We supply teaching labs and classrooms where people train robots by example, and they ask us for a small arm that works beside a laptop.
We need a 3D-printed servo robot arm with a gripper, held at the edge of an ordinary table.

1. Volume is 1,000 a year. It is a cheap product, and price decides most sales.
2. The maker runs a farm of desktop filament printers, for rigid plastics only. There is money for one small, simple mould.
3. Five driven axes and the gripper. Reach is at least 400 mm from the upright swing axis to the middle of the grip. The arm swings through at least 180°, and the hand turns at least 180° about its own length.
4. It lifts and holds 0.2 kg anywhere in that reach.
5. It grips a slim drinks can, 53 mm across, without denting or dropping it.
6. It fits table tops 20 to 40 mm thick, without drilling, and goes on and off by hand. Its foot covers at most 130 by 100 mm of the table top.
7. Complete with whatever holds it to the table, it weighs at most 1.2 kg.
8. It runs from our 12 V, 60 W desk supply (5.5 by 2.1 mm plug, centre positive) and takes commands from a laptop by USB-C. Both cords hang behind the table's edge. Pulling out a plug with 30 N must not loosen anything.
9. The laptop can read every joint's angle, correctly from the moment of switching on, with no homing run.
10. It is used indoors, dry, up to 30 °C, through lessons of two hours.
11. A customer can change any drive with ordinary hand tools.

---

**What full reach asks of the shoulder**

Reach and payload settle the drives, so I start there. I split the length into 30 mm from the swing axis to the shoulder, 116 to the elbow, 135 to the wrist and 159 on to the middle of the grip. That makes 440 mm stretched level. The payload then hangs 410 mm from the shoulder axis and asks 0.2 × 9.81 × 0.41 = 0.8 N m. The arm's own weight adds up to about 1.15 N m by my estimate, so the shoulder needs about 2.0 N m. The elbow needs about 1.2, the wrist's bend under 0.5.

I want one servo type at every joint, because a customer then keeps one spare. The STS3215 bus servo at 12 V gives 2.9 N m at stall, 1.0 rated, and 270°/s. A servo with a stall torque under 2.0 N m could not raise the load at full reach. This one raises it, but can't hold 2.0 N m for long. Two servos at the shoulder would bring each down to its rating, yet the elbow would still be over at 1.2, so I would have to double both. In a cheap product I keep to one servo a joint, so shoulder and elbow still need a stronger type.

I also consider driving the elbow and wrist by belts from servos at the shoulder. Each servo weighs about 59 g with its horns. Taking them from 0.116 and 0.24 m out saves 0.059 × 9.81 × 0.356 = 0.2 N m, a tenth of the load, and costs belts, pulleys and bearings. Direct drive wins.

The swing axis bears no weight in its turning direction. The loaded arm has an inertia of about 0.08 kg m² stretched, so 1 N m gives some 12 rad/s², which is ample.

**Forks on two horns**

The full arm tips the swing joint with about 2.2 N m. On one horn, the servo's shaft would take all of that. So each link forks over the servo and is screwed to the driven horn on one face and an idler horn on the other. The driven horn's spline and the idler's boss lie 30 mm apart, so each takes 2.2 / 0.03 = 73 N. The idler runs plain on its 6 mm boss over 3.2 mm, which gives 4 MPa. The only other bearings are those inside the servos.

Only the driven horn passes torque. Its four M3 screws sit on a 7 mm radius, so at stall each takes 2.9 / (4 × 0.007) = 104 N. Over 3 mm of plastic under the head, that is 12 MPa of bearing pressure. The roll joint alone has no fork: the payload bends it by only 1.96 × 0.098 = 0.2 N m, and with the hand's own weight it stays under 0.3. That is about 23 MPa in the brass spline, which bears over 100, so its shaft can carry the hand without an idler.

The elbow axis lies 28 mm ahead of the upper arm's middle. The upper arm takes 12 of that and the forearm's sleeve 14.8, so the forearm folds flat against it.

**Staying on the table**

A weighted foot is the simplest fixing. Even with a foot 130 mm deep, the most allowed, its weight acts 65 mm behind the front edge, so 2.0 N m needs 2.0 / (9.81 × 0.065) = 3 kg. The limit is 1.2 kg for everything. So the base gets two wings, and two bought one-hand bar clamps squeeze wing and table. Their pads sit about 68 mm behind the front edge, so together they bear only some 30 N from tipping. They open to 100 mm; the 17.5 mm wing and a 40 mm table use 57.5. The foot covers 111 by 86.5 mm.

**A hand for a thin can**

A parallel gripper needs slides or a linkage. One jaw straight on a servo needs neither, but it closes at an angle. On a 53 mm can the two faces stand about 36° apart, so the can squirts out unless friction exceeds tan 18° = 0.32. Foam pads, 3 mm thick, should give well over that. I limit the jaw servo to its rated torque, which is 1.0 / 0.058 = 17 N on the can.

Two rigid fingers would press a thin can along two lines. I make the fixed finger soft instead, with two skins joined by slanted ribs, so that it bends round the can. I estimate that it gives about 9 mm; this is to be tested. It needs a rubbery plastic, which the farm can't print, so it takes the one mould we can afford. It is TPU 95A, in a single-cavity aluminium tool that parts on the finger's middle plane. That asks for 0.5° of draft and a cored root.

**Twelve printed pieces**

The rigid pieces are printed. Moulding them would take twelve tools, and several would have to be split or cored first. By my estimate the two routes cost nearly the same at this volume, so with much higher sales moulds should be looked at again.

The servos cut out at 70 °C inside. PLA softens below that, so all twelve are PETG. Most pieces are laid so that the layers run along their load or their pocket stands open. Many holes that lie on their side become diamonds or teardrops, which need no support. Servo pockets have 0.1 mm a side, but 0.3 under the wrist's rough roof, and a 0.6 mm lead-in.

At the shoulder and the forearm's end, an open seat holds one half of the servo and a separate sleeve closes round the other. Two of the four case screws bear in each piece. The base does much the same with a frame that drops over tower and servo.

**One lead from joint to joint**

Ordinary pulse servos would need a lead each back to the base, five of them past the first joint, and would report nothing. Bus servos pass one three-wire lead on from each to the next. Their encoders sit on the output shaft and are absolute, so no homing is needed. The leads run in clips along the left, the last one over the top of the wrist, with a free loop at each joint.

A holding servo draws about 2.7 × (T / 2.9)² amps. With 0.2 kg gripped at full reach, the shoulder takes 1.3, the elbow 0.45, the wrist 0.05, the jaw 0.3 and the controllers 0.2: 2.3 A in all. The bus plugs bear 3 A, so the adapter board has a 3 A time-lag fuse.

The board stands upright behind the base with its USB and supply sockets pointing down, so both cords drop behind the table. Its plate slides in sideways on a dovetail and clicks. Countersunk screws from behind hold the spacers, so unplugging can't draw them out. Left bare, the board could be shorted ahead of the fuse by a paper clip and burn someone. So a printed cover, held by the board's own four screws, closes it in front and all round, with openings only for the three plugs.

**Building and mending it**

Assembly runs outward from the base. A servo gets its horns and plugs, slides into its pocket and is screwed fast; then the next link goes over its horns. The roll servo's two leads are fed out through the wrist's window first, and trail in a channel as it slides in; its horn goes on afterwards. The finger, board plate and clamps come last. Every link is screwed on, so a drive comes out in the reverse order.

**Check against the brief**

1. Price: not costed in full. That must be done before release, with the stronger servos.
2. Maker's limits: met, with twelve rigid prints and one mould.
3. Axes and reach: met. Five axes and the jaw, 440 mm, 190° of swing, 320° of roll. With 220° of swing the shoulder would pass the right clamp by only about 0.4 mm at one end, and the left clamp by about 1.5 mm at the other. One set askew could be knocked loose, so a stop on each wing of the base meets the shoulder's flank 15° sooner. There it is still about 4 mm from the right clamp and 6 mm from the left. Whether that clears a clamp pushed fully in or turned is still to be checked. The stops are printed upright, so a blow loads them across their layers. Whether they bear the loaded arm swung into them at full speed, with 0.08 × 4.7² / 2 = 0.9 J, is to be tested.
4. Payload: lifting at full reach is not shown. It passes on paper, but with so little to spare that it is to be tested. 2.0 N m takes 2.7 × 2.0 / 2.9 = 1.9 A in the shoulder's motor, which is switched off after 2 s above 2 A, and at 60°/s the bus draws the fuse's 3 A, so the servos must be set to lift more slowly there. Holding anywhere is missed. At full reach I allow two minutes from cold, and even that needs a test. It holds for good only close in, with the hand down within about 200 mm of the swing axis, or level and drawn in. Shoulder and elbow need stronger servos, rated well above 2.0 and 1.2 N m plus what their own weight adds. A customer then keeps a second spare, and price, current, mass and the prints round these servos must be worked out again.
5. Can: to be tested, for both dents and slip.
6. Table: met, 111 by 86.5 mm of the 130 by 100, no drilling. The clamps go on and off by hand, and a 40 mm top uses 57.5 of their 100 mm.
7. Mass: met by estimate, about 960 g with clamps, and some 100 g more with the stop button's lead. The 140 g left of the 1.2 kg must cover the stronger servos and thicker seat walls, which are still to be weighed.
8. Supply, USB and cords: met, with 2.3 A for holding and up to 3 A for lifting, of the supply's 5 A. The 30 N pull is met on paper straight off the board: even one flank of the dovetail, 1.5 × 16 mm, would bear it at 1.3 MPa, and PETG takes over 20. Downward, as both cords pull, it is to be tested, and so is a hard sideways pull, which could open the plate's catch. The desk supply's plug pulls on the stop button's lead, so whether the button's tape bears 30 N is to be tested too.
9. Angles: met, once each joint's zero has been set at assembly.
10. Two-hour lessons: missed with the payload held far out, until the stronger servos are in. Otherwise to be tested, in a room at 30 °C. The limit is the servos' heat.
11. Changing drives: met, with screwdrivers and a 2.5 mm hex key for the finger's screws. The new servo is then given its number and zero from the laptop.

Some weak spots remain, and all stay open. The buyer must be asked whether the price excuses the missing brake and the gear play. There is no brake: when the 12 V is cut, the arm sinks slowly; how slowly with 0.2 kg at full reach is to be measured. With a finger caught, nobody should have to grope behind the table for the plug, so a bought lead with a latching stop button, rated 12 V and 5 A, comes in the box and goes between the desk supply and the arm. Removable tape holds the button on the table beside the laptop, at least 0.5 m from the swing axis, where the arm can't reach it. The 1.5 m from there to the arm runs over the table's edge beside the laptop, as the USB cord does, and hangs behind it. Gear play of about 0.5° at the shoulder alone moves the grip by 410 × 0.0087 = 3.6 mm. The shoulder servo's seat is the weakest print: a steady pull turns the servo back first, but a hard jerk against a joint's end could crack it. The arm would then drop, so the seat's side walls must be thickened until it survives a jerk test with the stronger servo. Its front can't grow, as the folded wrist passes it by only 0.25 mm. Neither the stronger servos nor the thicker seat walls are in the model yet: it still has the same servo at every joint.

design.py (build123d, millimetres) builds the pieces and their assembly, and ends with product, the parts list, where each made piece names the folder of its shop programs. Its other words: bodies: what moves as one, the first standing still; joins: how the copies of a body hold; joints: a tree, each at 0 in the pose drawn; after: joints that move first; holds_by: the pair that keeps a setting, or hand, or load; stops: copies that meet at the end of a range; cables: drawn only; order: each copy with the way it comes from, and how far; show: about six seconds of the product at work; stands: false if it is held, hung or bolted down; mounted: what a wall, door or bench holds; yearly: how many are made in a year; spec: the ratings, loads, sizes and flows of such a product; drives: what moves each axis; tools: tool points with their payload. Part 1 of 3:

FILE: design.py
"""Printed five-axis servo arm with a gripper, clamped to a table's edge.

Every link has a frame of its own on the axis that it turns about. With the upper arm upright and the
forearm level, x runs across to the right, y forward and z up in all of them.
"""
import math

from build123d import *


# ---- Axes
PAN, LIFT, ELBOW, FLEX, ROLL, OPEN = 7, 51.5, -5.5, -44, 0, 51
ROLL_ZERO = -90
PAN_END = 95  # the swing to each side, up to the stops on the base
TABLE_Z = 138  # the table's top, above the clamps' lower ends; the heights below count from it
PAN_Z = 46.6  # midway between the pan servo's horns
SHOULDER_Y, SHOULDER_Z = 30.4, 119
ELBOW_Y, ELBOW_Z = 28, 112.6
WRIST_Y, WRIST_Z = 134.9, 5.2
ROLL_Y = 61.1  # face of the roll horn: the tool face
JAW_X, JAW_Y = 20.2, 23.4
TOOL_POINT = (-7.9, 98, 0)

# ---- Bus servo: z is its axis, z = 0 midway between the horns' faces, the tail toward -x
SERVO_HEAD, SERVO_TAIL, SERVO_W, SERVO_R = 10.1, 35.1, 24.7, 2
SERVO_FACE, SERVO_LAND = 14.4, 15.9  # half heights: at the head, and where the screws bear
LAND_FRONT, LAND_BACK = -6, -16.6  # where the lands begin
RIDGE_W, RIDGE_FRONT, RIDGE_BACK = 14, 17.3, 17.7  # raised covers on both faces
RIDGE_FRONT_X, RIDGE_BACK_X = (-34, -14.5), (-31, -18.5)
SERVO_SEAMS, SEAM = (-4.5, 8.5), 0.3  # between its three shells
SERVO_HOLE_Y, SERVO_HOLE_FRONT, SERVO_HOLE_BACK, SERVO_HOLE_HEAD = 10.25, -29, -32.7, -8.3
CASE_SCREW, CASE_SCREW_D = (7.3, 9.6), 3.2
SPLINE_D, SPLINE_ROOT, SPLINE_TEETH, SPLINE_Z = 5.9, 5.3, 25, (12.2, 14.8)
SHAFT_Z, SHAFT_COLLAR_D, SHAFT_COLLAR_H = 6, 9, 2.5
IDLER_BOSS_D, RUNNING_PLAY = 6, 0.1
HORN_D, HORN_T, HORN_FACE, HORN_HUB_D, HORN_PCD = 19.2, 3, 18.2, 9, 14
SOCKET_X, SOCKET_Y, SOCKET_DEEP = -14.3, 5.1, 6
PLUG_L, PLUG_W, PLUG_H, PLUG_PITCH, PLUG_KEY = 8.7, 3.6, 7.5, 2.5, (1, 0.5)  # Molex 5264, three pins
WIRE_D, WIRE_PITCH = 1.3, 1.45
PLUG_GRIP = 0.03

# ---- Fits and screws in the prints
FIT, SLIDE = 0.1, 0.3  # a side: a push fit round a servo or under a sleeve; room for what must not touch
LEAD_IN = 0.6
FORK_IN, EAR_R = 17.4, 12  # half the gap of a fork, and the radius of its ears
M3, M3_CLEAR, M3_BORE, M3_GRIP, M3_HEAD_H = 3, 3.3, 6, 3, 2.4
M2_PILOT, M2_CLEAR, M2_BORE, M2_GRIP, PILOT_DEEP = 1.6, 2.3, 4.3, 1.8, 5
THROUGH = 80  # a cut that goes right through
CLIP_W, CLIP_H, CLIP_ROOM, CLIP_MOUTH, CLIP_R = 11.6, 3.7, (5.4, 2.1), 1.5, 1.2
VENT, VENT_PITCH = 4, (8.4, 10.2)  # diamond vents round the servos
PLUG_NOTCH = (20.5, 1.2)  # in a sleeve's rim, beside the servo's plugs

# ---- Base
BASE_BACK, WING_H, WING_EDGE = -60, 17.5, 2.5
WING = [(41, BASE_BACK), (43.5, BASE_BACK + 3, 4), (43.5, -40.5, 6), (55.5, -19, 4), (55.5, -12.5, 4), (33, 26.5, 3), (24.5, 26.5, 3), (13, 3, 6), (13, -23)]
RIB_H, RIB_W, RIBS_Y = 2.4, 4, (-58, -30, -14, 4, 22.5)
LATTICE_AT, LATTICE_UP, LATTICE_IN, LATTICE_HOLE = (49.3, -15.3), (-5.3, 9.7), (-4.6, -7.6), (4.8, 8)
LATTICE_ROWS, LATTICE_R = (range(4), range(5), range(5), range(4), range(1, 3)), 0.7
BOLT_HOLES, BOLT_D, BOLT_SINK = ((27.8, 19.5), (31.8, -50.3)), 5, 8.5
FOOT_X, FOOT_TOP = 22.5, 38.5
FOOT_NOSE = -19.5
FOOT = [(FOOT_X, BASE_BACK, 1.5), (FOOT_X, -36), (11.5, FOOT_NOSE, 3)]
TOWER_X, TOWER_TOP, TOWER_EDGE, CHEEK_Y = 16.5, 72, 2, -27
TOWER_NOSE = [(TOWER_X, -33), (13.3, -25), (7.5, -17.2), (0, -14.5)]
WELL_Y, WELL_D, WELL_SINK = -44.5, 11, 14
TUNNEL_W, TUNNEL_Z = 13, (19.5, 26.5)  # for the lead from the board
GROOVE_Y, GROOVE_Z = -28.5, 22  # keeps the lead to the shoulder inside the foot, out of the pan's sweep
PAN_STOP_Y, PAN_STOP_BACK, PAN_STOP_TOP = (23, 32.5), (27.7, 28, 1), 26.5  # in the shoulder's frame at the end of its swing: along its flank, and the corner behind

# ---- Base motor holder, board plate, board
HOLDER_BACK, HOLDER_BAND_TOP, HOLDER_TOP, HOLDER_STEP_Y, HOLDER_EDGE = -66, 58.5, 69, -31, 1
HOLDER = [(FOOT_X, HOLDER_BACK, 1.5), (FOOT_X, -36), (16.3, 10.5, 2), (12.8, 14, 2)]
HOLDER_SCREW_Y, HOLDER_SCREW_Z = -47, 48.5
HOLDER_CLIP_Y, HOLDER_BEVEL = -25.5, (17.5, -37.5)  # the step is bevelled between this x and this y: the shoulder leaves 3.5 there for the lead
DOVETAIL_NECK, DOVETAIL_W, DOVETAIL_H, DOVETAIL_L, DOVETAIL_PLAY = 14, 17, 3.6, 16, 0.15
DOVETAIL_FLARE, DOVETAIL_NOSE = (1, 2.5), 0.8  # lead-ins: the slot's mouth (a side, long) and the key's front end
CATCH_X, CATCH_W, CATCH_T, CATCH_SLIT = (-12, 9), 10, 1.4, 1.5  # a spring tongue in the dovetail's floor
BARB_H, BARB_BACK, BARB_LAND, CATCH_ROOM = 1, 0.6, 0.6, (9, 0.6)
PLATE_W, PLATE_H, PLATE_T, PLATE_R, PLATE_Z = 50, 42, 4, 6, 49.5
SPACER_AF, SPACER_L, SPACER_SUNK, SPACER_M, SPACER_CLEAR = 5, 6, 1.8, 2.5, 2.8
SPACER_SCREW_L, SPACER_HEAD_D, SPACER_HEAD_SUNK = 5, 5.6, 0.2  # from behind, so that unplugging can't draw the spacers out
BOARD_W, BOARD_H, BOARD_T, BOARD_R, BOARD_HOLES, BOARD_HOLE_D = 42, 33, 1.6, 2, (37, 28), 2.7
BUS_SOCKETS, BUS_SOCKET, BUS_SOCKET_SHIFT = ((-10, 8.5), (2, 8.5)), (9.9, 4.9, 6), 0.65  # Molex 5267; its body lies beside its pins
BARREL_X, BARREL, BARREL_AXIS, BARREL_MOUTH, BARREL_D, BARREL_PIN, BARREL_DEEP = -9.5, (9, 14.5, 11), 6.5, 6.4, 5.5, 2, 9.5  # DC 5.5 x 2.1
BARREL_LEGS, BARREL_LEG_D = ((0, 13.7), (0, 7.7), (4.7, 10.7)), 1.6  # from its mouth
USB_X, USB_SHELL, USB_TONGUE, USB_DEEP = 8, (8.9, 7.4, 3.2), (8.25, 2.4), 6.2  # USB-C
JUMPERS_AT, SERIAL_AT, PIN_PITCH, PIN, PIN_H, JUMPER_H = (11, 9), (18, 2), 2.54, 0.64, 8.5, 6
DC_GRIP, USB_GRIP = (10, 26), (12, 6.4, 22)
COVER_R, COVER_WALL, COVER_FRONT, COVER_FOOT_D, COVER_BORE, COVER_GRIP = 5, 1.8, 19, 7.4, 5.4, 2  # its corners are centred on the board's screws
COVER_WINDOW = ((-17, -5), (6.5, 11.5))  # for the bus plug and its lead

# ---- Shoulder and its sleeve
SHOULDER_X, SHOULDER_FRONT, SHOULDER_R, SHOULDER_EDGE = 23, 47.5, 4, 2
SHOULDER_BOTTOM, SHOULDER_DECK, SEAT_TOP, SEAT_BACK = 19.3, 74.8, 102, 26
SHOULDER_TAPER = (16, 35)  # from the ears' width to the column's
SHOULDER_CHIN = (13.5, 10.5)
DECK_EDGE = 3
COLUMN_V = [(4, 24), (30, 46)]
GUSSET_FOOT, GUSSET_TOP, GUSSET_H = [(4, 19), (30, 34)], [(4, 24), (30, 38)], 3.5
EAR_PLATE, EAR_PLATE_H = [(2.5, 13), (16, 28), (16, 33)], 1.5
EAR_SCOOP_AT, EAR_SCOOP, EAR_SCOOP_H = (14, 11), (18, 10), 4.5  # clears the wires under the pan servo's plugs at both ends of the pan
SEAT_GROOVES, SEAT_GROOVE = (-8, 0, 8), 1.6
SLEEVE_X, SLEEVE_BACK, SLEEVE_FRONT, SLEEVE_CORNER = 25.6, 15, 51, 6.5
SLEEVE_CLIP_Z, SLEEVE_CLIP_SLANT = 95, 25

# ---- Upper arm
ARM_HALF = 12  # half the depth of upper arm and forearm
OPENING_BEVEL, CROTCH_BEVEL_FROM = 3, 10  # round the crotch and the window of both
UPPER_FORK_X, UPPER_X, UPPER_END, UPPER_EDGE = 31.5, 25.5, 129.5, 4
UPPER_TAPER, UPPER_SKEW = (64, 91), 38  # on its back face; the creases slant by this angle
UPPER_CROTCH = (24, 66, 9)  # where the legs close in, where their lines meet, radius
WINDOW_W, UPPER_WINDOW = 16, (72, 92)
UPPER_VENT, UPPER_VENT_PITCH, UPPER_VENTS_Z = 3, 7.8, 111.1
UPPER_PLUG_ROOM, UPPER_CLIP_Z, ARM_CLIP_L = (97, 11), 21.5, 10

# ---- Forearm and its sleeve
FORE_FORK_X, FORE_X, FORE_EDGE, FORE_TAPER = 30, 25.7, 4, (40, 47)
FORE_CROTCH, FORE_WINDOW = (24, 61, 9), (65, 92)
FORE_NECK, FORE_END, FORE_CHEEK_X, CHEEK_EDGE = 90, 117.7, 23, 2
FORE_BEVEL = [(-30, 11), (-28, 9), (-22, -12)]  # the left ear thins toward its tip, for the lead's loop
FORE_CLIP_Y, FORE_VENTS_Y = 16, 104.5
BAND_BOTTOM, BAND_TOP, BAND_CORNER, BAND_R, BAND_CLIP = -14.8, 21.5, (4, 9), 4, (109, -1.3)
SHORT_CLIP_L = 7

# ---- Wrist
WRIST_LEFT, WRIST_RIGHT, WRIST_HALF, WRIST_BACK, WRIST_FRONT = -35, 27.5, 15.5, 22, 62
WRIST_LEG = [(-26, 1), (-28.5, 10.5), (-33, 17), (WRIST_LEFT, WRIST_BACK)]
WRIST_BOW = [(-12.8, WRIST_FRONT - 1), (-3, 58.6), (7, 54.2), (19, 45.7), (WRIST_RIGHT, 33)]
WRIST_EDGE, WRIST_WALL, WRIST_HOLLOW_Y, WRIST_RAMP = 1.5, 4, 36, (19.5, 23.5, 4, 1.6)
WRIST_TAPER = (8, 20)  # the right leg deepens evenly: angle, and radius into the bow
WRIST_SLOT, WRIST_SLOT_PITCH = [(-16.5, 52.7), (-13.3, 49.5), (-21.8, 41), (-26, 41), (-26, 43.2)], 14
STOP_TAB, STOP_TAB_Y = [(-12.8, WRIST_HALF), (-18, WRIST_HALF), (-18, 11), (-12.8, 8)], 65.4  # its depth
LEAD_WINDOW, LEAD_HOLE, LEAD_HOLE_D, LEAD_SLIT = (-FORK_IN, -10.5, 10), (15.5, -5), 7, 2
LEAD_CHANNEL = (18, 4.5)  # wide, deep: both leads lie in it while the roll servo slides in or out
WRIST_CLIP = (3.5, 42)

# ---- Gripper body, finger and jaw
HUB_D, HUB_H, HAND_EDGE, HAND_LIP = 24, 5, 3, 2
HAND_LEFT, HAND_RIGHT, HAND_HALF, HAND_FRONT = -35, 30, 24, 37.5
HAND = [(HAND_LEFT, 17, 4), (-12, HAND_HALF, 8), (HAND_RIGHT, HAND_HALF, 7)]
HAND_WALL, HAND_BEVEL = (13.5, 0.5), (30, 4)  # the walls' slanted edge; the bevel at their front
HAND_HOLE_D, CAMERA_HOLES, CAMERA_HOLE_D = 10, (-5, 3), 2.8
STOP_LUG, STOP_LUG_ANGLE = (17, 22.5, 5, 3.3), 232  # from and to radius, width, height
SEAT_RIGHT, SEAT_HALF, SEAT_FRONT, SEAT_R, SEAT_RAMP = -14, 14, 49, 3, 31
FINGER_SCREWS, FINGER_SCREW_Y, FINGER_SCREW_L, NUT_AF, NUT_H, NUT_SUNK = (-28, -18.3), 44, 25, 5.5, 2.4, 0.6  # length and nuts
FINGER_DRAFT, FINGER_CELL_R, FINGER_CORES, FINGER_CORE = 0.5, 0.4, (-32.3, -23.2), (9, 2)
FINGER_HALF, FINGER_FACE, FINGER_ROOT, FINGER_TIP, FINGER_SKIN = 9, -12.3, 51, 103, 2
FINGER_BACK = [(HAND_LEFT, SEAT_FRONT), (-27.8, 77), (-14, FINGER_TIP)]
FINGER_RIBS, FINGER_RIB_T, FINGER_RIB_AT, FINGER_RIB_SLANT = 12, 1.1, (53.6, 2.9, 0.05), (8, 4)
FINGER_LAND, FINGER_LAND_SLANT = (11, 2.7), 4  # long, and high at the tip; it rises toward the root, where the pad stands free of the finger
FINGER_PAD_L, FINGER_PAD_W, FINGER_PAD_R, FINGER_PAD_PROUD, PAD_T = 19, 15, 1, 1, 3
JAW_R, JAW_HALF, JAW_BRIDGE, JAW_TIP, JAW_EDGE = 11, 23, (17, 22), 82, 0.6
JAW_BACK = [(8, JAW_BRIDGE[1]), (7, JAW_BRIDGE[1]), (3.2, 58.5), (-7.5, JAW_TIP, 2)]
JAW_FACE, JAW_FACE_SLANT = -9, 3.6  # the plane of the teeth's lands
JAW_TEETH, JAW_TOOTH = ((42, 62), (65, 72.5)), 1.5
JAW_BLADE = [(11.5, JAW_BRIDGE[1], 5), (5, JAW_TIP, 4)]
JAW_HOLES, JAW_HOLE_AT, JAW_HOLE_STEP, JAW_HOLE_D = 4, (1.2, 29), (-1, 10), 2
JAW_BACK_HOLES, JAW_BACK_FLOOR = range(24, 75, 10), -7  # blind, since supports would stick in them under the pad
JAW_EAR_STEP = [(0, -7.5), (3.5, -2.5), (2 * JAW_R, -2.5), (2 * JAW_R, -2 * JAW_R)]  # the ears' tips are sunk to the screws' seats
JAW_PAD_Y, JAW_PAD_W, JAW_PAD_R = (29, 79), (18, 8), 2

# ---- Bar clamps: the bar hangs through the origin and the jaws point along y; the head lies on the wing, the pistol grip under the table
TABLE_T = 25
CLAMPS = (((-40, -74.5), -13), ((46.5, -70.5), 23.5))
CLAMP_OPENING, CLAMP_BAR, CLAMP_W, CLAMP_EDGE = 100, (3, 9), 10, 0.8
CLAMP_PAD, CLAMP_PAD_Y, CLAMP_PAD_R, CLAMP_PAD_EDGE, CLAMP_NOSE = (17, 21, 4.5), 32, 6.5, 2.5, (13, 1.5)
NOSE_BACK, NOSE_FRONT = CLAMP_PAD_Y - CLAMP_NOSE[0] / 2, CLAMP_PAD_Y + CLAMP_NOSE[0] / 2
CLAMP_KNOB, CLAMP_KNOB_R, CLAMP_KNOB_NECK, CLAMP_KNOB_Z, CLAMP_STEM_D = (8.5, 8), 3, (6, 1.5), 16, 3  # the thumb screw that holds the head on the bar
CLAMP_HEAD_H, CLAMP_HEAD_BACK, CLAMP_HOUSING = 27, -7, ((-16, 12), (-42, -8))
CLAMP_HEAD = [(NOSE_BACK, 0), (NOSE_FRONT, 0), (NOSE_FRONT, 3.5, 3), (26, 16, 16), (12, CLAMP_HEAD_H, 12), (CLAMP_HEAD_BACK, CLAMP_HEAD_H, 2), (CLAMP_HEAD_BACK, 6, 2), (17, 6, 6), (NOSE_BACK, 3, 1.5)]
CLAMP_HEAD_POCKETS = ([(8, 9), (17, 9), (17, 19.5), (8, 24.5)], [(19, 8.5), (33, 4.5), (24.5, 13.5), (19, 18)])
CLAMP_ARM = [(NOSE_FRONT, 0), (NOSE_BACK, 0), (NOSE_BACK, -3, 1.5), (17, -8, 6), (0, -8), (0, -36), (12, -36), (28, -17, 20), (NOSE_FRONT, -4, 3)]
CLAMP_ARM_POCKETS = ([(8, -11), (17, -11), (17, -25.5), (8, -35)], [(19, -10.5), (32, -6), (19, -23)])
CLAMP_POCKET_DEEP, CLAMP_POCKET_R, CLAMP_HOUSING_R = 2.5, 1, 4
# Trigger and handle count from the trigger's pin; the handle is raked by the trigger's stroke, and stops it
TRIGGER_AT, TRIGGER_STROKE, TRIGGER_PIN, TRIGGER_R, TRIGGER_TONGUE, TRIGGER_ROOT, TRIGGER_HEEL = (-10, -16), 22, 3, 4, 5, -9, -6
TRIGGER = [(TRIGGER_ROOT, TRIGGER_R, 1), (-22, TRIGGER_R, 50), (-41, 0.5, 25), (-51, 3, 2), (-53, -2, 2), (-42, TRIGGER_HEEL, 20), (TRIGGER_ROOT, TRIGGER_HEEL, 1)]
TRIGGER_POCKET = [(-12, 2), (-22, 2), (-39, -1.5), (-39, -4), (-12, -4)]
HANDLE = [(0, TRIGGER_HEEL), (-64, TRIGGER_HEEL, 4), (-64, -19, 4), (-50, -17, 30), (-32, -20, 50), (-8, -20)]
HANDLE_POCKETS = ([(-14, -8.5), (-28, -8.5), (-28, -17.5), (-14, -17.5)], [(-30, -8.5), (-44, -8.5), (-44, -15.5), (-30, -17.5)], [(-46, -8.5), (-60, -8.5), (-60, -15.5), (-46, -15)])
RELEASE_W, RELEASE_T, RELEASE_LUG = 7, 3, (-9, -6, 3)  # a lever under the housing; its lug from, to and high
RELEASE = [(RELEASE_LUG[0], 0), (13, 0, 4), (25, 7, 1), (26.5, 4.5, 1), (14, -RELEASE_T, 6), (RELEASE_LUG[0], -RELEASE_T, 1)]
CLAMP_STOP_D, CLAMP_STOP_L = 3, 7


# ---- Frames
def frame(origin, x, z):
    return Location(Plane(origin=origin, x_dir=x, z_dir=z))


X, Y, Z = Vector(1, 0, 0), Vector(0, 1, 0), Vector(0, 0, 1)
FRAMES = {"base": Pos(0, 0, TABLE_Z)}
FRAMES["shoulder"] = FRAMES["base"] * Rot(0, 0, PAN)
FRAMES["upper arm"] = FRAMES["shoulder"] * Pos(0, SHOULDER_Y, SHOULDER_Z) * Rot(-LIFT, 0, 0)
FRAMES["forearm"] = FRAMES["upper arm"] * Pos(0, ELBOW_Y, ELBOW_Z) * Rot(-ELBOW, 0, 0)
FRAMES["wrist"] = FRAMES["forearm"] * Pos(0, WRIST_Y, WRIST_Z) * Rot(-FLEX, 0, 0)
FRAMES["hand"] = FRAMES["wrist"] * Pos(0, ROLL_Y, 0) * Rot(0, ROLL, 0)
FRAMES["jaw"] = FRAMES["hand"] * Pos(JAW_X, JAW_Y, 0) * Rot(0, 0, -OPEN)

# Each servo in the link that holds its case, and its horns in the link that it drives (x toward that link's body)
SERVO_IN = {
    "base": frame((0, 0, PAN_Z), Y, Z),
    "shoulder": frame((0, SHOULDER_Y, SHOULDER_Z), Z, X),
    "upper arm": frame((0, ELBOW_Y, ELBOW_Z), Y, X),
    "forearm": frame((0, WRIST_Y, WRIST_Z), Y, X),
    "wrist": frame((0, ROLL_Y - HORN_FACE, 0), X, Y),
    "hand": frame((JAW_X, JAW_Y, 0), X, Z),
}
HORNS_IN = {
    "shoulder": frame((0, 0, PAN_Z), Y, Z),
    "upper arm": frame((0, 0, 0), Z, X),
    "forearm": frame((0, 0, 0), Y, X),
    "wrist": frame((0, 0, 0), Y, X),
    "hand": frame((0, -HORN_FACE, 0), X, Y),
    "jaw": frame((0, 0, 0), Y, Z),
}
FLIP = Rot(180, 0, 0)
HORN_HOLES = [(HORN_PCD / 2 * math.cos(a), HORN_PCD / 2 * math.sin(a)) for a in map(math.radians, range(45, 360, 90))]
BOARD_CORNERS = [(i * BOARD_HOLES[0] / 2, j * BOARD_HOLES[1] / 2) for i in (-1, 1) for j in (-1, 1)]
POCKET_HALF, POCKET_END, POCKET_LAND = SERVO_W / 2 + FIT, SERVO_TAIL + FIT, SERVO_LAND + FIT
HAND_PLATE = JAW_Y - POCKET_HALF
JAW_FACE_PLANE = frame((JAW_FACE, JAW_PAD_Y[0], 0), Y.rotate(Axis.Z, JAW_FACE_SLANT), -X.rotate(Axis.Z, JAW_FACE_SLANT))
FINGER_PAD_PLACE = FRAMES["hand"] * frame((FINGER_FACE + FINGER_LAND[1], FINGER_TIP, 0), -Y.rotate(Axis.Z, FINGER_LAND_SLANT), X.rotate(Axis.Z, FINGER_LAND_SLANT)) * Pos(-FINGER_PAD_PROUD, 0)
HOLDER_SIDE = Vector(*HOLDER[2][:2]) - Vector(*HOLDER[1][:2])
HOLDER_CLIP = frame((-FOOT_X - HOLDER_SIDE.X * (HOLDER_CLIP_Y - HOLDER[1][1]) / HOLDER_SIDE.Y, HOLDER_CLIP_Y, HOLDER_SCREW_Z), Z, (-HOLDER_SIDE.Y, -HOLDER_SIDE.X, 0))
SLEEVE_CLIP = frame((SLEEVE_CORNER / 2 - SLEEVE_X, SLEEVE_BACK + SLEEVE_CORNER / 2, SLEEVE_CLIP_Z), Y - X, -X - Y) * Rot(0, 0, -SLEEVE_CLIP_SLANT)
UPPER_CLIP = frame((-UPPER_FORK_X, 0, UPPER_CLIP_Z), Z, -X)
FORE_CLIP = frame((-FORE_FORK_X, FORE_CLIP_Y, 0), Y, -X)
BAND_CLIP_AT = frame((-FORE_X, *BAND_CLIP), Y, -X)
WRIST_CLIP_AT = frame((*WRIST_CLIP, WRIST_HALF), Y, Z)


# ---- Sketches and features that several pieces share
def outline(points):
    """A closed outline; a third number rounds that corner."""
    with BuildSketch() as sketch:
        Polygon(*[p[:2] for p in points], align=None)
        for u, v, radius in (p for p in points if len(p) == 3):
            fillet(sketch.vertices().sort_by_distance((u, v, 0))[0], radius)
    return sketch.sketch


def both_sides(points):
    """The right half of an outline, and its mirror image."""
    return points + [(-p[0], *p[1:]) for p in reversed(points)]


def both_faces(points):
    """The upper half of an outline, and its mirror image."""
    return points + [(p[0], -p[1], *p[2:]) for p in reversed(points)]


def discs(diameter, places, point=None):
    """Circles; with point, teardrops whose tips lie at that angle, so that they print lying."""
    with BuildSketch() as sketch:
        with Locations(*places):
            Circle(diameter / 2)
            if point is not None:
                Rectangle(diameter / 2, diameter / 2, rotation=point - 45, align=Align.MIN)
    return sketch.sketch


def diamonds(wide, long, places, radius=0):
    with BuildSketch() as sketch:
        with Locations(*places):
            Polygon((wide / 2, 0), (0, long / 2), (-wide / 2, 0), (0, -long / 2), align=None)
        if radius:
            fillet(sketch.vertices(), radius)
    return sketch.sketch


def vents(middle, size=VENT, pitch=VENT_PITCH[1], rows=2):
    """Rows of four diamond vents."""
    return diamonds(size, size, [((i - 1.5) * VENT_PITCH[0], middle + (j - (rows - 1) / 2) * pitch) for i in range(4) for j in range(rows)])


def hexagons(across_flats, places, rotation=0):
    with BuildSketch() as sketch:
        with Locations(*places):
            RegularPolygon(across_flats / 2, 6, major_radius=False, rotation=rotation)
    return sketch.sketch


def slot(long, wide, middle=0):
    with BuildSketch() as sketch:
        with Locations((0, middle)):
            SlotOverall(long, wide)
    return sketch.sketch


def prism(sketch, axis, start, end, mode=Mode.ADD):
    """Extrudes a sketch along an axis. Its own axes are (y, z) along "x", (x, z) along "y", (x, y) along "z"."""
    plane, way = {"x": (Plane.YZ.offset(start), X), "y": (Plane.XZ.offset(-start), Y), "z": (Plane.XY.offset(start), Z)}[axis]
    extrude(plane * sketch, abs(end - start), dir=way if end > start else -way, mode=mode)


def block(x, y, z, mode=Mode.ADD):
    """A box between two values on each axis."""
    with Locations([(sum(x) / 2, sum(y) / 2, sum(z) / 2)]):
        Box(abs(x[1] - x[0]), abs(y[1] - y[0]), abs(z[1] - z[0]), mode=mode)


def span(size, middle=0):
    return middle - size / 2, middle + size / 2


def rim(faces):
    """The edges round a run of faces, without the creases between them."""
    edges = [edge for face in faces for edge in face.edges()]
    return [edge for edge in edges if sum(edge.is_same(other) for other in edges) == 1]


def crotch(closes, meets, radius, start=-2 * EAR_R):
    """The opening of a fork, from beyond its ears to its rounded end."""
    return outline([(FORK_IN, start), (FORK_IN, closes, 4 * radius), (0, meets, radius), (-FORK_IN, closes, 4 * radius), (-FORK_IN, start)])


def window(start, end):
    """A link's lightening window, round at its start."""
    with BuildSketch() as sketch:
        with Locations((0, start + WINDOW_W / 2)):
            Circle(WINDOW_W / 2)
            Rectangle(WINDOW_W, end - start - WINDOW_W / 2, align=(Align.CENTER, Align.MIN))
    return sketch.sketch


def opening_bevels(fork, slot):
    """What the bevels round a link's crotch and window take from both its faces; the link runs along y."""
    with BuildPart() as bevels:
        for opening in (crotch(*fork, CROTCH_BEVEL_FROM), window(*slot)):
            extrude(Plane.XY.offset(ARM_HALF - OPENING_BEVEL) * opening, OPENING_BEVEL, dir=Z, taper=-45)
        split(bisect_by=Plane.XZ.offset(-slot[1]))
        mirror(about=Plane.XY)
    return bevels.part


def pocket_section(flare=0.0):
    """A servo's pocket seen from its mouth, with grooves for the ridges."""
    half, land, groove = POCKET_HALF + flare, POCKET_LAND + flare, RIDGE_W / 2 + SLIDE + flare
    return outline(both_sides([(groove, -RIDGE_BACK - SLIDE - flare), (groove, -land), (half, -land), (half, land), (groove, land), (groove, RIDGE_FRONT + SLIDE + flare)]))


def servo_pocket(mouth, floor=-POCKET_END):
    """The room for a servo that slides along x, from a mouth with a lead-in all round to a floor."""
    throat = mouth + math.copysign(LEAD_IN, floor - mouth)
    with BuildPart() as pocket:
        prism(pocket_section(), "x", floor, throat)
        loft([Plane.YZ.offset(throat) * pocket_section().face(), Plane.YZ.offset(mouth) * pocket_section(LEAD_IN).face()], ruled=True)
    return pocket.part


def wall_lead_in(mouth, half):
    """Section of the lead-in between two walls that lie half to each side."""
    return outline(both_faces([(mouth - LEAD_IN, half), (mouth, half + LEAD_IN)]))


def plug_notch(rim_at):
    """A sleeve's rim is cut back on the side of the servo's plugs."""
    wide, deep = PLUG_NOTCH
    with BuildPart() as notch:
        prism(outline(both_faces([(rim_at - deep, wide / 2 - deep), (rim_at, wide / 2)])), "z", -POCKET_LAND, -THROUGH)
    return notch.part


def servo_screws(faces=(1, -1)):
    """Where the M2 screws bear, on the output face (1) and on the back (-1)."""
    return [(Location() if face > 0 else FLIP) * Pos(SERVO_HOLE_FRONT if face > 0 else SERVO_HOLE_BACK, side * SERVO_HOLE_Y, SERVO_LAND + M2_GRIP) for face in faces for side in (-1, 1)]


def servo_screw_holes(point, faces=(1, -1), reach=12):
    """Clearance holes and counterbores for the screws into a servo's case."""
    with BuildPart() as holes:
        for face in faces:
            places = [(SERVO_HOLE_FRONT if face > 0 else SERVO_HOLE_BACK, side * SERVO_HOLE_Y) for side in (-1, 1)]
            prism(discs(M2_CLEAR, places), "z", face * (SERVO_LAND - FIT), face * (SERVO_LAND + M2_GRIP))
            prism(discs(M2_BORE, places, point), "z", face * (SERVO_LAND + M2_GRIP), face * (SERVO_LAND + M2_GRIP + reach))
    return holes.part


def horn_seats(point, faces=(1, -1), slides=True, reach=12):
    """A shallow seat that centres each horn, open toward the ear's tip with a lead-in, and its four counterbored holes."""
    with BuildPart() as seats:
        for face in faces:
            inner, floor, head = face * (FORK_IN - FIT), face * HORN_FACE, face * (HORN_FACE + M3_GRIP)
            prism(discs(HORN_D + 4 * FIT, [(0, 0)]), "z", inner, floor)
            if slides:
                block((-2 * EAR_R, 0), span(HORN_D + 4 * FIT), (inner, floor))
                prism(outline([(-HORN_D / 2, floor), (-2 * EAR_R, floor), (-2 * EAR_R, floor + face * 4 * LEAD_IN)]), "y", *span(HORN_D + 4 * FIT))
            prism(discs(M3_CLEAR, HORN_HOLES), "z", floor, head)
            prism(discs(M3_BORE, HORN_HOLES, point), "z", head, head + face * reach)
    return seats.part


def horn_driver_hole(reach=15):
    """Lets a driver reach the screw in the output shaft."""
    with BuildPart() as hole:
        prism(discs(M3, [(0, 0)]), "z", FORK_IN, HORN_FACE + reach)
    return hole.part


def cable_clip(length):
    """Two hooks with rounded ends on the face z = 0, under which a lead runs along x."""
    room, high = CLIP_ROOM
    with BuildPart() as clip:
        for side in (-1, 1):
            hook = [(CLIP_W / 2, -1), (CLIP_W / 2, CLIP_H - 2), (CLIP_W / 2 - 2, CLIP_H), (CLIP_MOUTH / 2, CLIP_H), (CLIP_MOUTH / 2, high), (room / 2, high), (room / 2, -1)]
            prism(outline([(side * u, v) for u, v in hook]), "x", *span(length))
        prism(outline(both_sides([(length / 2, -1), (length / 2, CLIP_H, CLIP_R)])), "y", *span(CLIP_W), Mode.INTERSECT)
    return clip.part


def dovetail(play=0.0):
    """Section of the board plate's key: across it, and out of the plate's face."""
    return both_sides([(DOVETAIL_NECK / 2 + play, 0), (DOVETAIL_W / 2 + play, DOVETAIL_H + play)])


# ---- Printed pieces
def make_base():
    lattice = [(side * (LATTICE_AT[0] + i * LATTICE_UP[0] + j * LATTICE_IN[0]), LATTICE_AT[1] + i * LATTICE_UP[1] + j * LATTICE_IN[1]) for side in (-1, 1) for i, row in enumerate(LATTICE_ROWS) for j in row]
    bolts = [(side * x, y) for side in (-1, 1) for x, y in BOLT_HOLES]
    flank = lambda y: EAR_R + (y - SHOULDER_TAPER[0]) * (SHOULDER_X - EAR_R) / (SHOULDER_TAPER[1] - SHOULDER_TAPER[0])
    stop = [*[(flank(y), y) for y in PAN_STOP_Y], PAN_STOP_BACK]
    with BuildPart() as base:
        # two wings, with their upper edges rounded
        prism(outline(both_sides(WING)), "z", 0, WING_H)
        fillet([e for e in base.edges().group_by(Axis.Z)[-1] if abs(e.center().X) > BOLT_HOLES[0][0] + BOLT_D], WING_EDGE)
        prism(outline(both_sides(FOOT)), "z", 0, FOOT_TOP)
        # the tower, with a round nose over the servo
        with BuildSketch(Plane.XY.offset(FOOT_TOP)) as tower:
            with BuildLine():
                Spline(*TOWER_NOSE, *[(-x, y) for x, y in TOWER_NOSE[-2::-1]], tangents=((0, 1), (0, -1)))
                Polyline((-TOWER_X, TOWER_NOSE[0][1]), (-TOWER_X, BASE_BACK), (TOWER_X, BASE_BACK), TOWER_NOSE[0])
            make_face()
        extrude(amount=TOWER_TOP - FOOT_TOP)
        fillet([e for e in base.edges().group_by(Axis.Z)[-1] if e.center().Y > BASE_BACK + 1], TOWER_EDGE)
        # channels underneath leave ribs to stand on
        for back, front in zip(RIBS_Y, RIBS_Y[1:]):
            prism(outline([(back + RIB_W / 2, 0), (front - RIB_W / 2, 0), (front - RIB_W / 2 - RIB_H, RIB_H), (back + RIB_W / 2, RIB_H)]), "x", -THROUGH, THROUGH, Mode.SUBTRACT)
        prism(diamonds(*LATTICE_HOLE, lattice, LATTICE_R), "z", RIB_H, WING_H, Mode.SUBTRACT)
        with Locations(*[(x, y, WING_H) for x, y in bolts]):
            CounterSinkHole(BOLT_D / 2, BOLT_SINK / 2, WING_H, 90)
        # the pan servo's pocket
        add(SERVO_IN["base"] * servo_pocket(FOOT_NOSE), mode=Mode.SUBTRACT)
        extrude(SERVO_IN["base"] * Plane.YZ.offset(FOOT_NOSE).location * pocket_section(LEAD_IN), -FOOT_NOSE, dir=Y, mode=Mode.SUBTRACT)
        block(span(2 * FOOT_X), (CHEEK_Y, 0), span(2 * POCKET_LAND, PAN_Z), Mode.SUBTRACT)
        prism(Rot(0, 0, 90) * wall_lead_in(CHEEK_Y, POCKET_HALF), "z", *span(2 * POCKET_LAND, PAN_Z), Mode.SUBTRACT)
        add(SERVO_IN["base"] * servo_screw_holes(0, reach=PAN_Z), mode=Mode.SUBTRACT)
        # room for the holder's tongue to spring back into
        block(span(CATCH_ROOM[0], -DOVETAIL_L / 2 - 1), (BASE_BACK, BASE_BACK + CATCH_ROOM[1]), span(CATCH_W + CATCH_SLIT, PLATE_Z), Mode.SUBTRACT)
        # a groove for the lead to the shoulder, a tunnel for that from the board, and the well that opens into it
        block((-FOOT_X, -TUNNEL_W / 2), (GROOVE_Y, 0), (GROOVE_Z, FOOT_TOP), Mode.SUBTRACT)
        block(span(TUNNEL_W), (BASE_BACK, 0), TUNNEL_Z, Mode.SUBTRACT)
        prism(discs(WELL_D, [(0, WELL_Y)], 90), "z", TUNNEL_Z[1], TOWER_TOP, Mode.SUBTRACT)
        loft([Pos(0, 0, TOWER_TOP - (WELL_SINK - WELL_D)) * discs(WELL_D, [(0, WELL_Y)], 90).face(), Pos(0, 0, TOWER_TOP) * discs(WELL_SINK, [(0, WELL_Y)], 90).face()], ruled=True, mode=Mode.SUBTRACT)
        for side in (-1, 1):
            prism(discs(M2_PILOT, [(HOLDER_SCREW_Y, HOLDER_SCREW_Z)]), "x", side * TOWER_X, side * (TOWER_X - PILOT_DEEP), Mode.SUBTRACT)
            # a stop on each wing meets the shoulder's flank at the end of the swing
            prism(Rot(0, 0, -side * PAN_END) * outline([(side * x, y, *r) for x, y, *r in stop]), "z", WING_H, PAN_STOP_TOP)
    return base.part


def make_base_motor_holder():
    room = [(TOWER_X + FIT, BASE_BACK - FIT), (TOWER_X + FIT, HOLDER_STEP_Y), (POCKET_HALF, SERVO_HEAD - SERVO_R), (POCKET_HALF, SERVO_HEAD + FIT, 1)]
    screw = [(HOLDER_SCREW_Y, HOLDER_SCREW_Z)]
    (tip, root), floor, heel = CATCH_X, HOLDER_BACK + DOVETAIL_H + DOVETAIL_PLAY, -DOVETAIL_L / 2 - FIT
    slit = [(tip - CATCH_SLIT, CATCH_W / 2 + CATCH_SLIT), (root, CATCH_W / 2 + CATCH_SLIT), (root, CATCH_W / 2), (tip, CATCH_W / 2)]
    with BuildPart() as holder:
        prism(outline(both_sides(HOLDER)), "z", FOOT_TOP, HOLDER_TOP)
        chamfer(holder.edges().group_by(Axis.Z)[0] + holder.edges().group_by(Axis.Z)[-1], HOLDER_EDGE / 2)
        # low in front, where the shoulder swings over it
        prism(outline([(HOLDER_STEP_Y, THROUGH), (HOLDER_STEP_Y, HOLDER_BAND_TOP, 3), (THROUGH, HOLDER_BAND_TOP), (THROUGH, THROUGH)]), "x", -THROUGH, THROUGH, Mode.SUBTRACT)
        chamfer([e for e in holder.edges() if abs(e.bounding_box().max.Z - HOLDER_BAND_TOP) < FIT and e.center().Y > HOLDER_STEP_Y + 5], HOLDER_EDGE)
        for side in (-1, 1):
            bevel = [(FOOT_X, HOLDER_BEVEL[1]), (FOOT_X, HOLDER_CLIP_Y + 2), (HOLDER_BEVEL[0], HOLDER_CLIP_Y + 2), (HOLDER_BEVEL[0], HOLDER_STEP_Y)]
            prism(outline([(side * x, y) for x, y in bevel]), "z", HOLDER_BAND_TOP - HOLDER_EDGE, HOLDER_TOP, Mode.SUBTRACT)
        prism(outline(both_sides(room)), "z", FOOT_TOP, HOLDER_TOP, Mode.SUBTRACT)
        chamfer(holder.faces().sort_by(Axis.Z)[0].inner_wires()[0].edges(), LEAD_IN)
        # the board plate's dovetail, open to the left with a flared mouth
        way, mouth = (outline([(HOLDER_BACK + out, PLATE_Z + across) for across, out in dovetail(DOVETAIL_PLAY + flare)]) for flare in (0, DOVETAIL_FLARE[0]))
        prism(way, "x", -FOOT_X, DOVETAIL_L / 2, Mode.SUBTRACT)
        loft([Plane.YZ.offset(-FOOT_X) * mouth.face(), Plane.YZ.offset(DOVETAIL_FLARE[1] - FOOT_X) * way.face()], ruled=True, mode=Mode.SUBTRACT)
        # a tongue in its floor, whose barb springs up behind the key; a firm push lets the plate out again
        block((tip - CATCH_SLIT, root), (floor + CATCH_T, BASE_BACK), span(CATCH_W + 2 * CATCH_SLIT, PLATE_Z), Mode.SUBTRACT)
        prism(outline([(x, PLATE_Z + z) for x, z in both_faces(slit)]), "y", floor, BASE_BACK, Mode.SUBTRACT)
        prism(outline([(tip, floor), (heel - BARB_BACK - BARB_LAND, floor - BARB_H), (heel - BARB_BACK, floor - BARB_H), (heel, floor)]), "z", *span(CATCH_W, PLATE_Z))
        for side in (-1, 1):
            prism(discs(M2_CLEAR, screw), "x", side * TOWER_X, side * FOOT_X, Mode.SUBTRACT)
            prism(discs(M2_BORE, screw, 90), "x", side * (TOWER_X + M2_GRIP), side * FOOT_X, Mode.SUBTRACT)
        add(HOLDER_CLIP * cable_clip(ARM_CLIP_L))
    return holder.part


def make_board_plate():
    """z = 0 is the face toward the board; the key stands on the other side."""
    with BuildPart() as plate:
        with BuildSketch():
            RectangleRounded(PLATE_W, PLATE_H, PLATE_R)
        extrude(amount=-PLATE_T)
        chamfer(plate.edges().filter_by(Plane.XY), LEAD_IN)
        key, nose = (outline([(across, -PLATE_T - out) for across, out in dovetail(-less)]) for less in (0, DOVETAIL_NOSE))
        prism(key, "x", -DOVETAIL_L / 2, DOVETAIL_L / 2 - DOVETAIL_NOSE)
        loft([Plane.YZ.offset(DOVETAIL_L / 2 - DOVETAIL_NOSE) * key.face(), Plane.YZ.offset(DOVETAIL_L / 2) * nose.face()], ruled=True)
        prism(hexagons(SPACER_AF + 2 * FIT, BOARD_CORNERS, 30), "z", -SPACER_SUNK, 0, Mode.SUBTRACT)
        chamfer([e for wire in plate.faces().sort_by(Axis.Z)[-1].inner_wires() for e in wire.edges()], LEAD_IN / 2)
        with Locations(*[Pos(x, y, -PLATE_T) * FLIP for x, y in BOARD_CORNERS]):
            CounterSinkHole(SPACER_CLEAR / 2, SPACER_HEAD_D / 2 + SPACER_HEAD_SUNK, PLATE_T, 90)
    return plate.part


def make_board_cover():
    """In the board plate's frame. Its four feet bear on the board, under the board's screws."""
    top = SPACER_L - SPACER_SUNK + BOARD_T
    wide, high = (size + 2 * COVER_R for size in BOARD_HOLES)
    with BuildPart() as cover:
        with BuildSketch(Plane.XY.offset(SLIDE)):
            RectangleRounded(wide, high, COVER_R)
        extrude(amount=COVER_FRONT - SLIDE)
        chamfer(cover.edges().group_by(Axis.Z)[-1], LEAD_IN)
        with BuildSketch(Plane.XY.offset(SLIDE)):
            RectangleRounded(wide - 2 * COVER_WALL, high - 2 * COVER_WALL, COVER_R - COVER_WALL)
        extrude(amount=COVER_FRONT - COVER_WALL - SLIDE, mode=Mode.SUBTRACT)
        prism(discs(COVER_FOOT_D, BOARD_CORNERS), "z", top, COVER_FRONT - COVER_WALL)
        prism(discs(SPACER_CLEAR, BOARD_CORNERS), "z", top, COVER_FRONT, Mode.SUBTRACT)
        prism(discs(COVER_BORE, BOARD_CORNERS), "z", top + COVER_GRIP, COVER_FRONT, Mode.SUBTRACT)
        # openings for the bus plug in front, and for the supply and USB plugs below
        block(*COVER_WINDOW, (COVER_FRONT - COVER_WALL, COVER_FRONT), Mode.SUBTRACT)
        prism(discs(DC_GRIP[0] + 2 * SLIDE, [(BARREL_X, top + BARREL_AXIS)], -90), "y", -high / 2, SLIDE - BOARD_H / 2, Mode.SUBTRACT)
        prism(Pos(USB_X, 0) * slot(USB_GRIP[0] + 2 * SLIDE, USB_GRIP[1] + 2 * SLIDE, top + USB_SHELL[2] / 2), "y", -high / 2, SLIDE - BOARD_H / 2, Mode.SUBTRACT)
    return cover.part


def shoulder_gap():
    """The room in which base and pan servo turn: the column is wedge-shaped behind, with gussets to both ears."""
    column, top, foot = (outline(both_sides(v + [(v[-1][0], -THROUGH)])) for v in (COLUMN_V, GUSSET_TOP, GUSSET_FOOT))
    with BuildPart() as gap:
        prism(column, "z", *span(2 * (FORK_IN - GUSSET_H), PAN_Z))
        for face in (-1, 1):
            loft([Pos(0, 0, PAN_Z + face * (FORK_IN - GUSSET_H)) * top.face(), Pos(0, 0, PAN_Z + face * FORK_IN) * foot.face()], ruled=True)
    return gap.part


def seat_outline(play=0.0):
    """The walls that hold the shoulder servo, seen from above."""
    return outline(both_sides([(SHOULDER_X + play, SEAT_BACK - play), (SHOULDER_X + play, SHOULDER_FRONT + play, SHOULDER_R + play)]))


def make_shoulder():
    floor, ear = SHOULDER_Z - POCKET_END, PAN_Z - FORK_IN
    with BuildPart() as shoulder:
        with BuildSketch(mode=Mode.PRIVATE) as plan:
            add(outline(both_sides([(EAR_R, 0), (EAR_R, SHOULDER_TAPER[0], 8), (SHOULDER_X, SHOULDER_TAPER[1], 4), (SHOULDER_X, SHOULDER_FRONT, SHOULDER_R)])))
            Circle(EAR_R)
        prism(plan.sketch, "z", SHOULDER_BOTTOM, SHOULDER_DECK)
        chamfer(shoulder.edges().group_by(Axis.Z)[0], SHOULDER_EDGE)
        fillet([e for e in shoulder.edges().group_by(Axis.Z)[-1] if e.center().Y < SHOULDER_FRONT], DECK_EDGE)
        prism(plan.sketch & outline(both_sides([(THROUGH, SLEEVE_BACK), (THROUGH, THROUGH)])), "z", SHOULDER_DECK - 2 * DECK_EDGE, SHOULDER_DECK)
        prism(outline([(SHOULDER_FRONT - SHOULDER_CHIN[0], SHOULDER_BOTTOM), (SHOULDER_FRONT, SHOULDER_BOTTOM), (SHOULDER_FRONT, SHOULDER_BOTTOM + SHOULDER_CHIN[1])]), "x", -THROUGH, THROUGH, Mode.SUBTRACT)
        add(shoulder_gap(), mode=Mode.SUBTRACT)
        # the lower ear has a raised plate, and a scoop in each edge for the pan servo's wires
        prism(outline(both_sides(EAR_PLATE)), "z", ear, ear + EAR_PLATE_H)
        for side in (-1, 1):
            at = Pos(side * EAR_SCOOP_AT[0], EAR_SCOOP_AT[1]) * Rot(0, 0, 90)
            loft([at * Pos(0, 0, ear) * slot(*EAR_SCOOP).face(), at * Pos(0, 0, ear - EAR_SCOOP_H) * slot(*[size - 1.5 * EAR_SCOOP_H for size in EAR_SCOOP]).face()], ruled=True, mode=Mode.SUBTRACT)
        add(HORNS_IN["shoulder"] * horn_seats(180), mode=Mode.SUBTRACT)
        add(HORNS_IN["shoulder"] * horn_driver_hole(), mode=Mode.SUBTRACT)
        # the shoulder servo's seat: three walls and a grooved floor
        prism(seat_outline(), "z", SHOULDER_DECK, SEAT_TOP)
        chamfer(shoulder.edges().group_by(Axis.Z)[-1], LEAD_IN)
        block(span(2 * EAR_R), (SHOULDER_Y - SERVO_W / 2, SEAT_BACK), (SHOULDER_DECK, floor))
        add(SERVO_IN["shoulder"] * servo_pocket(SEAT_TOP - SHOULDER_Z), mode=Mode.SUBTRACT)
        prism(discs(SEAT_GROOVE, [(x, floor) for x in SEAT_GROOVES]), "y", 0, SHOULDER_Y + POCKET_HALF, Mode.SUBTRACT)
        add(SERVO_IN["shoulder"] * servo_screw_holes(90), mode=Mode.SUBTRACT)
    return shoulder.part


def make_shoulder_motor_holder():
    side = [(SLEEVE_X - SLEEVE_CORNER, SLEEVE_BACK), (SLEEVE_X, SLEEVE_BACK + SLEEVE_CORNER), (SLEEVE_X, SLEEVE_FRONT - SLEEVE_CORNER, 3), (SLEEVE_X - SLEEVE_CORNER, SLEEVE_FRONT, 3)]
    with BuildPart() as sleeve:
        prism(outline(both_sides(side)), "z", SHOULDER_DECK, SEAT_TOP)
        chamfer(sleeve.edges().group_by(Axis.Z)[-1], LEAD_IN)
        prism(seat_outline(FIT), "z", SHOULDER_DECK, SEAT_TOP, Mode.SUBTRACT)
        block(span(2 * POCKET_LAND), (SHOULDER_Y - POCKET_HALF, SEAT_BACK), (SHOULDER_DECK, SEAT_TOP), Mode.SUBTRACT)
        add(SERVO_IN["shoulder"] * servo_pocket(SEAT_TOP - SHOULDER_Z), mode=Mode.SUBTRACT)
        add(SERVO_IN["shoulder"] * plug_notch(SEAT_TOP - SHOULDER_Z), mode=Mode.SUBTRACT)
        add(SLEEVE_CLIP * cable_clip(SHORT_CLIP_L))
        add(SERVO_IN["shoulder"] * servo_screw_holes(0), mode=Mode.SUBTRACT)
        prism(vents((SHOULDER_DECK + SEAT_TOP) / 2), "y", SHOULDER_FRONT, SLEEVE_FRONT, Mode.SUBTRACT)
    return sleeve.part


def make_upper_arm():
    floor, skew = ELBOW_Y - POCKET_END, math.radians(UPPER_SKEW)
    plan = [(UPPER_FORK_X, -THROUGH), (UPPER_FORK_X, UPPER_TAPER[0]), (UPPER_X, UPPER_TAPER[1]), (UPPER_X, UPPER_END + THROUGH)]
    with BuildPart() as arm:
        # side view, then the waisted plan, whose creases slant
        with BuildSketch(Plane.YZ):
            Circle(EAR_R)
            Rectangle(2 * ARM_HALF, UPPER_END, align=(Align.CENTER, Align.MIN))
        extrude(amount=UPPER_FORK_X + 1, both=True)
        extrude(Plane.XZ.offset(ARM_HALF) * outline(both_sides(plan)), 2 * ARM_HALF / math.cos(skew), dir=(0, math.cos(skew), -math.sin(skew)), mode=Mode.INTERSECT)
        for side in (-1, 1):
            fillet([e for e in rim([f for f in arm.faces() if side * f.normal_at().X > 0.9]) if e.center().Z < UPPER_END - 1], UPPER_EDGE)
        chamfer(arm.faces().sort_by(Axis.Z)[-1].edges(), 1)
        prism(crotch(*UPPER_CROTCH), "y", -ARM_HALF, ARM_HALF, Mode.SUBTRACT)
        add(HORNS_IN["upper arm"] * horn_seats(-90), mode=Mode.SUBTRACT)
        add(HORNS_IN["upper arm"] * horn_driver_hole(), mode=Mode.SUBTRACT)
        # the window runs on above a vented floor, through the servo's pocket and the end wall
        prism(window(*UPPER_WINDOW), "y", -ARM_HALF, ARM_HALF, Mode.SUBTRACT)
        add(Rot(90, 0, 0) * opening_bevels(UPPER_CROTCH, UPPER_WINDOW), mode=Mode.SUBTRACT)
        block(span(WINDOW_W), (floor, ARM_HALF), (UPPER_WINDOW[1], UPPER_END), Mode.SUBTRACT)
        block(span(THROUGH), (UPPER_PLUG_ROOM[1], ARM_HALF), (UPPER_PLUG_ROOM[0], UPPER_END), Mode.SUBTRACT)
        add(SERVO_IN["upper arm"] * servo_pocket(UPPER_PLUG_ROOM[1] - ELBOW_Y), mode=Mode.SUBTRACT)
        add(SERVO_IN["upper arm"] * servo_screw_holes(0), mode=Mode.SUBTRACT)
        prism(vents(UPPER_VENTS_Z, UPPER_VENT, UPPER_VENT_PITCH, 4), "y", -ARM_HALF, floor, Mode.SUBTRACT)
        add(UPPER_CLIP * cable_clip(ARM_CLIP_L))
    return arm.part


def cheek_outline(play=0.0):
    """Section of the forearm's end, inside the sleeve."""
    x, z = FORE_CHEEK_X + play, ARM_HALF + play
    return outline(both_sides([(x - CHEEK_EDGE, -z), (x, CHEEK_EDGE - z), (x, z - CHEEK_EDGE), (x - CHEEK_EDGE, z)]))

def make_forearm():
    floor = WRIST_Z - POCKET_HALF
    plan = [(FORE_FORK_X, -THROUGH), (FORE_FORK_X, FORE_TAPER[0], 8), (FORE_X, FORE_TAPER[1], 8), (FORE_X, FORE_END)]
    with BuildPart() as arm:
        with BuildSketch(Plane.YZ):
            Circle(EAR_R)
            Rectangle(FORE_NECK, 2 * ARM_HALF, align=(Align.MIN, Align.CENTER))
        extrude(amount=FORE_FORK_X + 1, both=True)
        prism(outline(both_sides(plan)), "z", -ARM_HALF, ARM_HALF, Mode.INTERSECT)
        for side in (-1, 1):
            fillet([e for e in rim([f for f in arm.faces() if side * f.normal_at().X > 0.7]) if e.center().Y < FORE_NECK - 1], FORE_EDGE)
        prism(outline(FORE_BEVEL + [(-FORE_FORK_X, -EAR_R)]), "z", -ARM_HALF, ARM_HALF, Mode.SUBTRACT)
        # the cheeks, over which the sleeve slides up to a shoulder
        prism(cheek_outline(), "y", FORE_NECK, FORE_END)
        chamfer(arm.edges().group_by(Axis.Y)[-1], LEAD_IN)
        prism(crotch(*FORE_CROTCH), "z", -ARM_HALF, ARM_HALF, Mode.SUBTRACT)
        add(HORNS_IN["forearm"] * horn_seats(90), mode=Mode.SUBTRACT)
        add(HORNS_IN["forearm"] * horn_driver_hole(), mode=Mode.SUBTRACT)
        prism(window(*FORE_WINDOW), "z", -ARM_HALF, ARM_HALF, Mode.SUBTRACT)
        add(opening_bevels(FORE_CROTCH, FORE_WINDOW), mode=Mode.SUBTRACT)
        block(span(WINDOW_W), (FORE_WINDOW[1], FORE_END), (floor, ARM_HALF), Mode.SUBTRACT)
        add(SERVO_IN["forearm"] * servo_pocket(FORE_END - WRIST_Y), mode=Mode.SUBTRACT)
        add(SERVO_IN["forearm"] * servo_screw_holes(90), mode=Mode.SUBTRACT)
        prism(vents(FORE_VENTS_Y), "z", -ARM_HALF, floor, Mode.SUBTRACT)
        add(FORE_CLIP * cable_clip(ARM_CLIP_L))
    return arm.part


def make_wrist_motor_holder():
    side = [(FORE_X, BAND_BOTTOM, BAND_R), (FORE_X, BAND_TOP - BAND_CORNER[1], BAND_R), (FORE_X - BAND_CORNER[0], BAND_TOP, BAND_R)]
    with BuildPart() as sleeve:
        prism(outline(both_sides(side)), "y", FORE_NECK, FORE_END)
        chamfer(sleeve.edges().filter_by(Plane.XZ), LEAD_IN)
        prism(cheek_outline(FIT), "y", FORE_NECK, FORE_END, Mode.SUBTRACT)
        block(span(2 * POCKET_LAND), (FORE_NECK, FORE_END), (ARM_HALF, WRIST_Z + POCKET_HALF), Mode.SUBTRACT)
        add(SERVO_IN["forearm"] * servo_pocket(FORE_END - WRIST_Y), mode=Mode.SUBTRACT)
        add(SERVO_IN["forearm"] * plug_notch(FORE_END - WRIST_Y), mode=Mode.SUBTRACT)
        add(BAND_CLIP_AT * cable_clip(SHORT_CLIP_L))
        add(SERVO_IN["forearm"] * servo_screw_holes(0), mode=Mode.SUBTRACT)
        prism(vents(FORE_VENTS_Y), "z", BAND_BOTTOM, BAND_TOP, Mode.SUBTRACT)
    return sleeve.part


def wrist_blank(leg):
    """The wrist's outside, with legs of this side view between the round ears and the box."""
    with BuildPart() as blank:
        with BuildSketch(Plane.YZ):
            Circle(EAR_R)
            add(outline(both_faces([*leg, (THROUGH, WRIST_HALF)])))
        extrude(amount=THROUGH, both=True)
        # plan: a box on the left for the roll servo, a bow on the right
        with BuildSketch():
            with BuildLine():
                Polyline(WRIST_BOW[-1], (WRIST_RIGHT, -2 * EAR_R), (WRIST_LEG[0][0], -2 * EAR_R), WRIST_LEG[0])
                Spline(*WRIST_LEG, tangents=((0, 1), (0, 1)))
                Polyline(WRIST_LEG[-1], (WRIST_LEFT, WRIST_FRONT), (WRIST_BOW[0][0], WRIST_FRONT), WRIST_BOW[0])
                Spline(*WRIST_BOW, tangents=((1, -0.2), (0, -1)))
            make_face()
        extrude(amount=THROUGH, both=True, mode=Mode.INTERSECT)
        chamfer([e for e in rim([f for f in blank.faces() if abs(f.normal_at().Z) < 0.01 and abs(f.normal_at().X) > 0.1]) if e.bounding_box().size.Y > 1], WRIST_EDGE)
    return blank.part
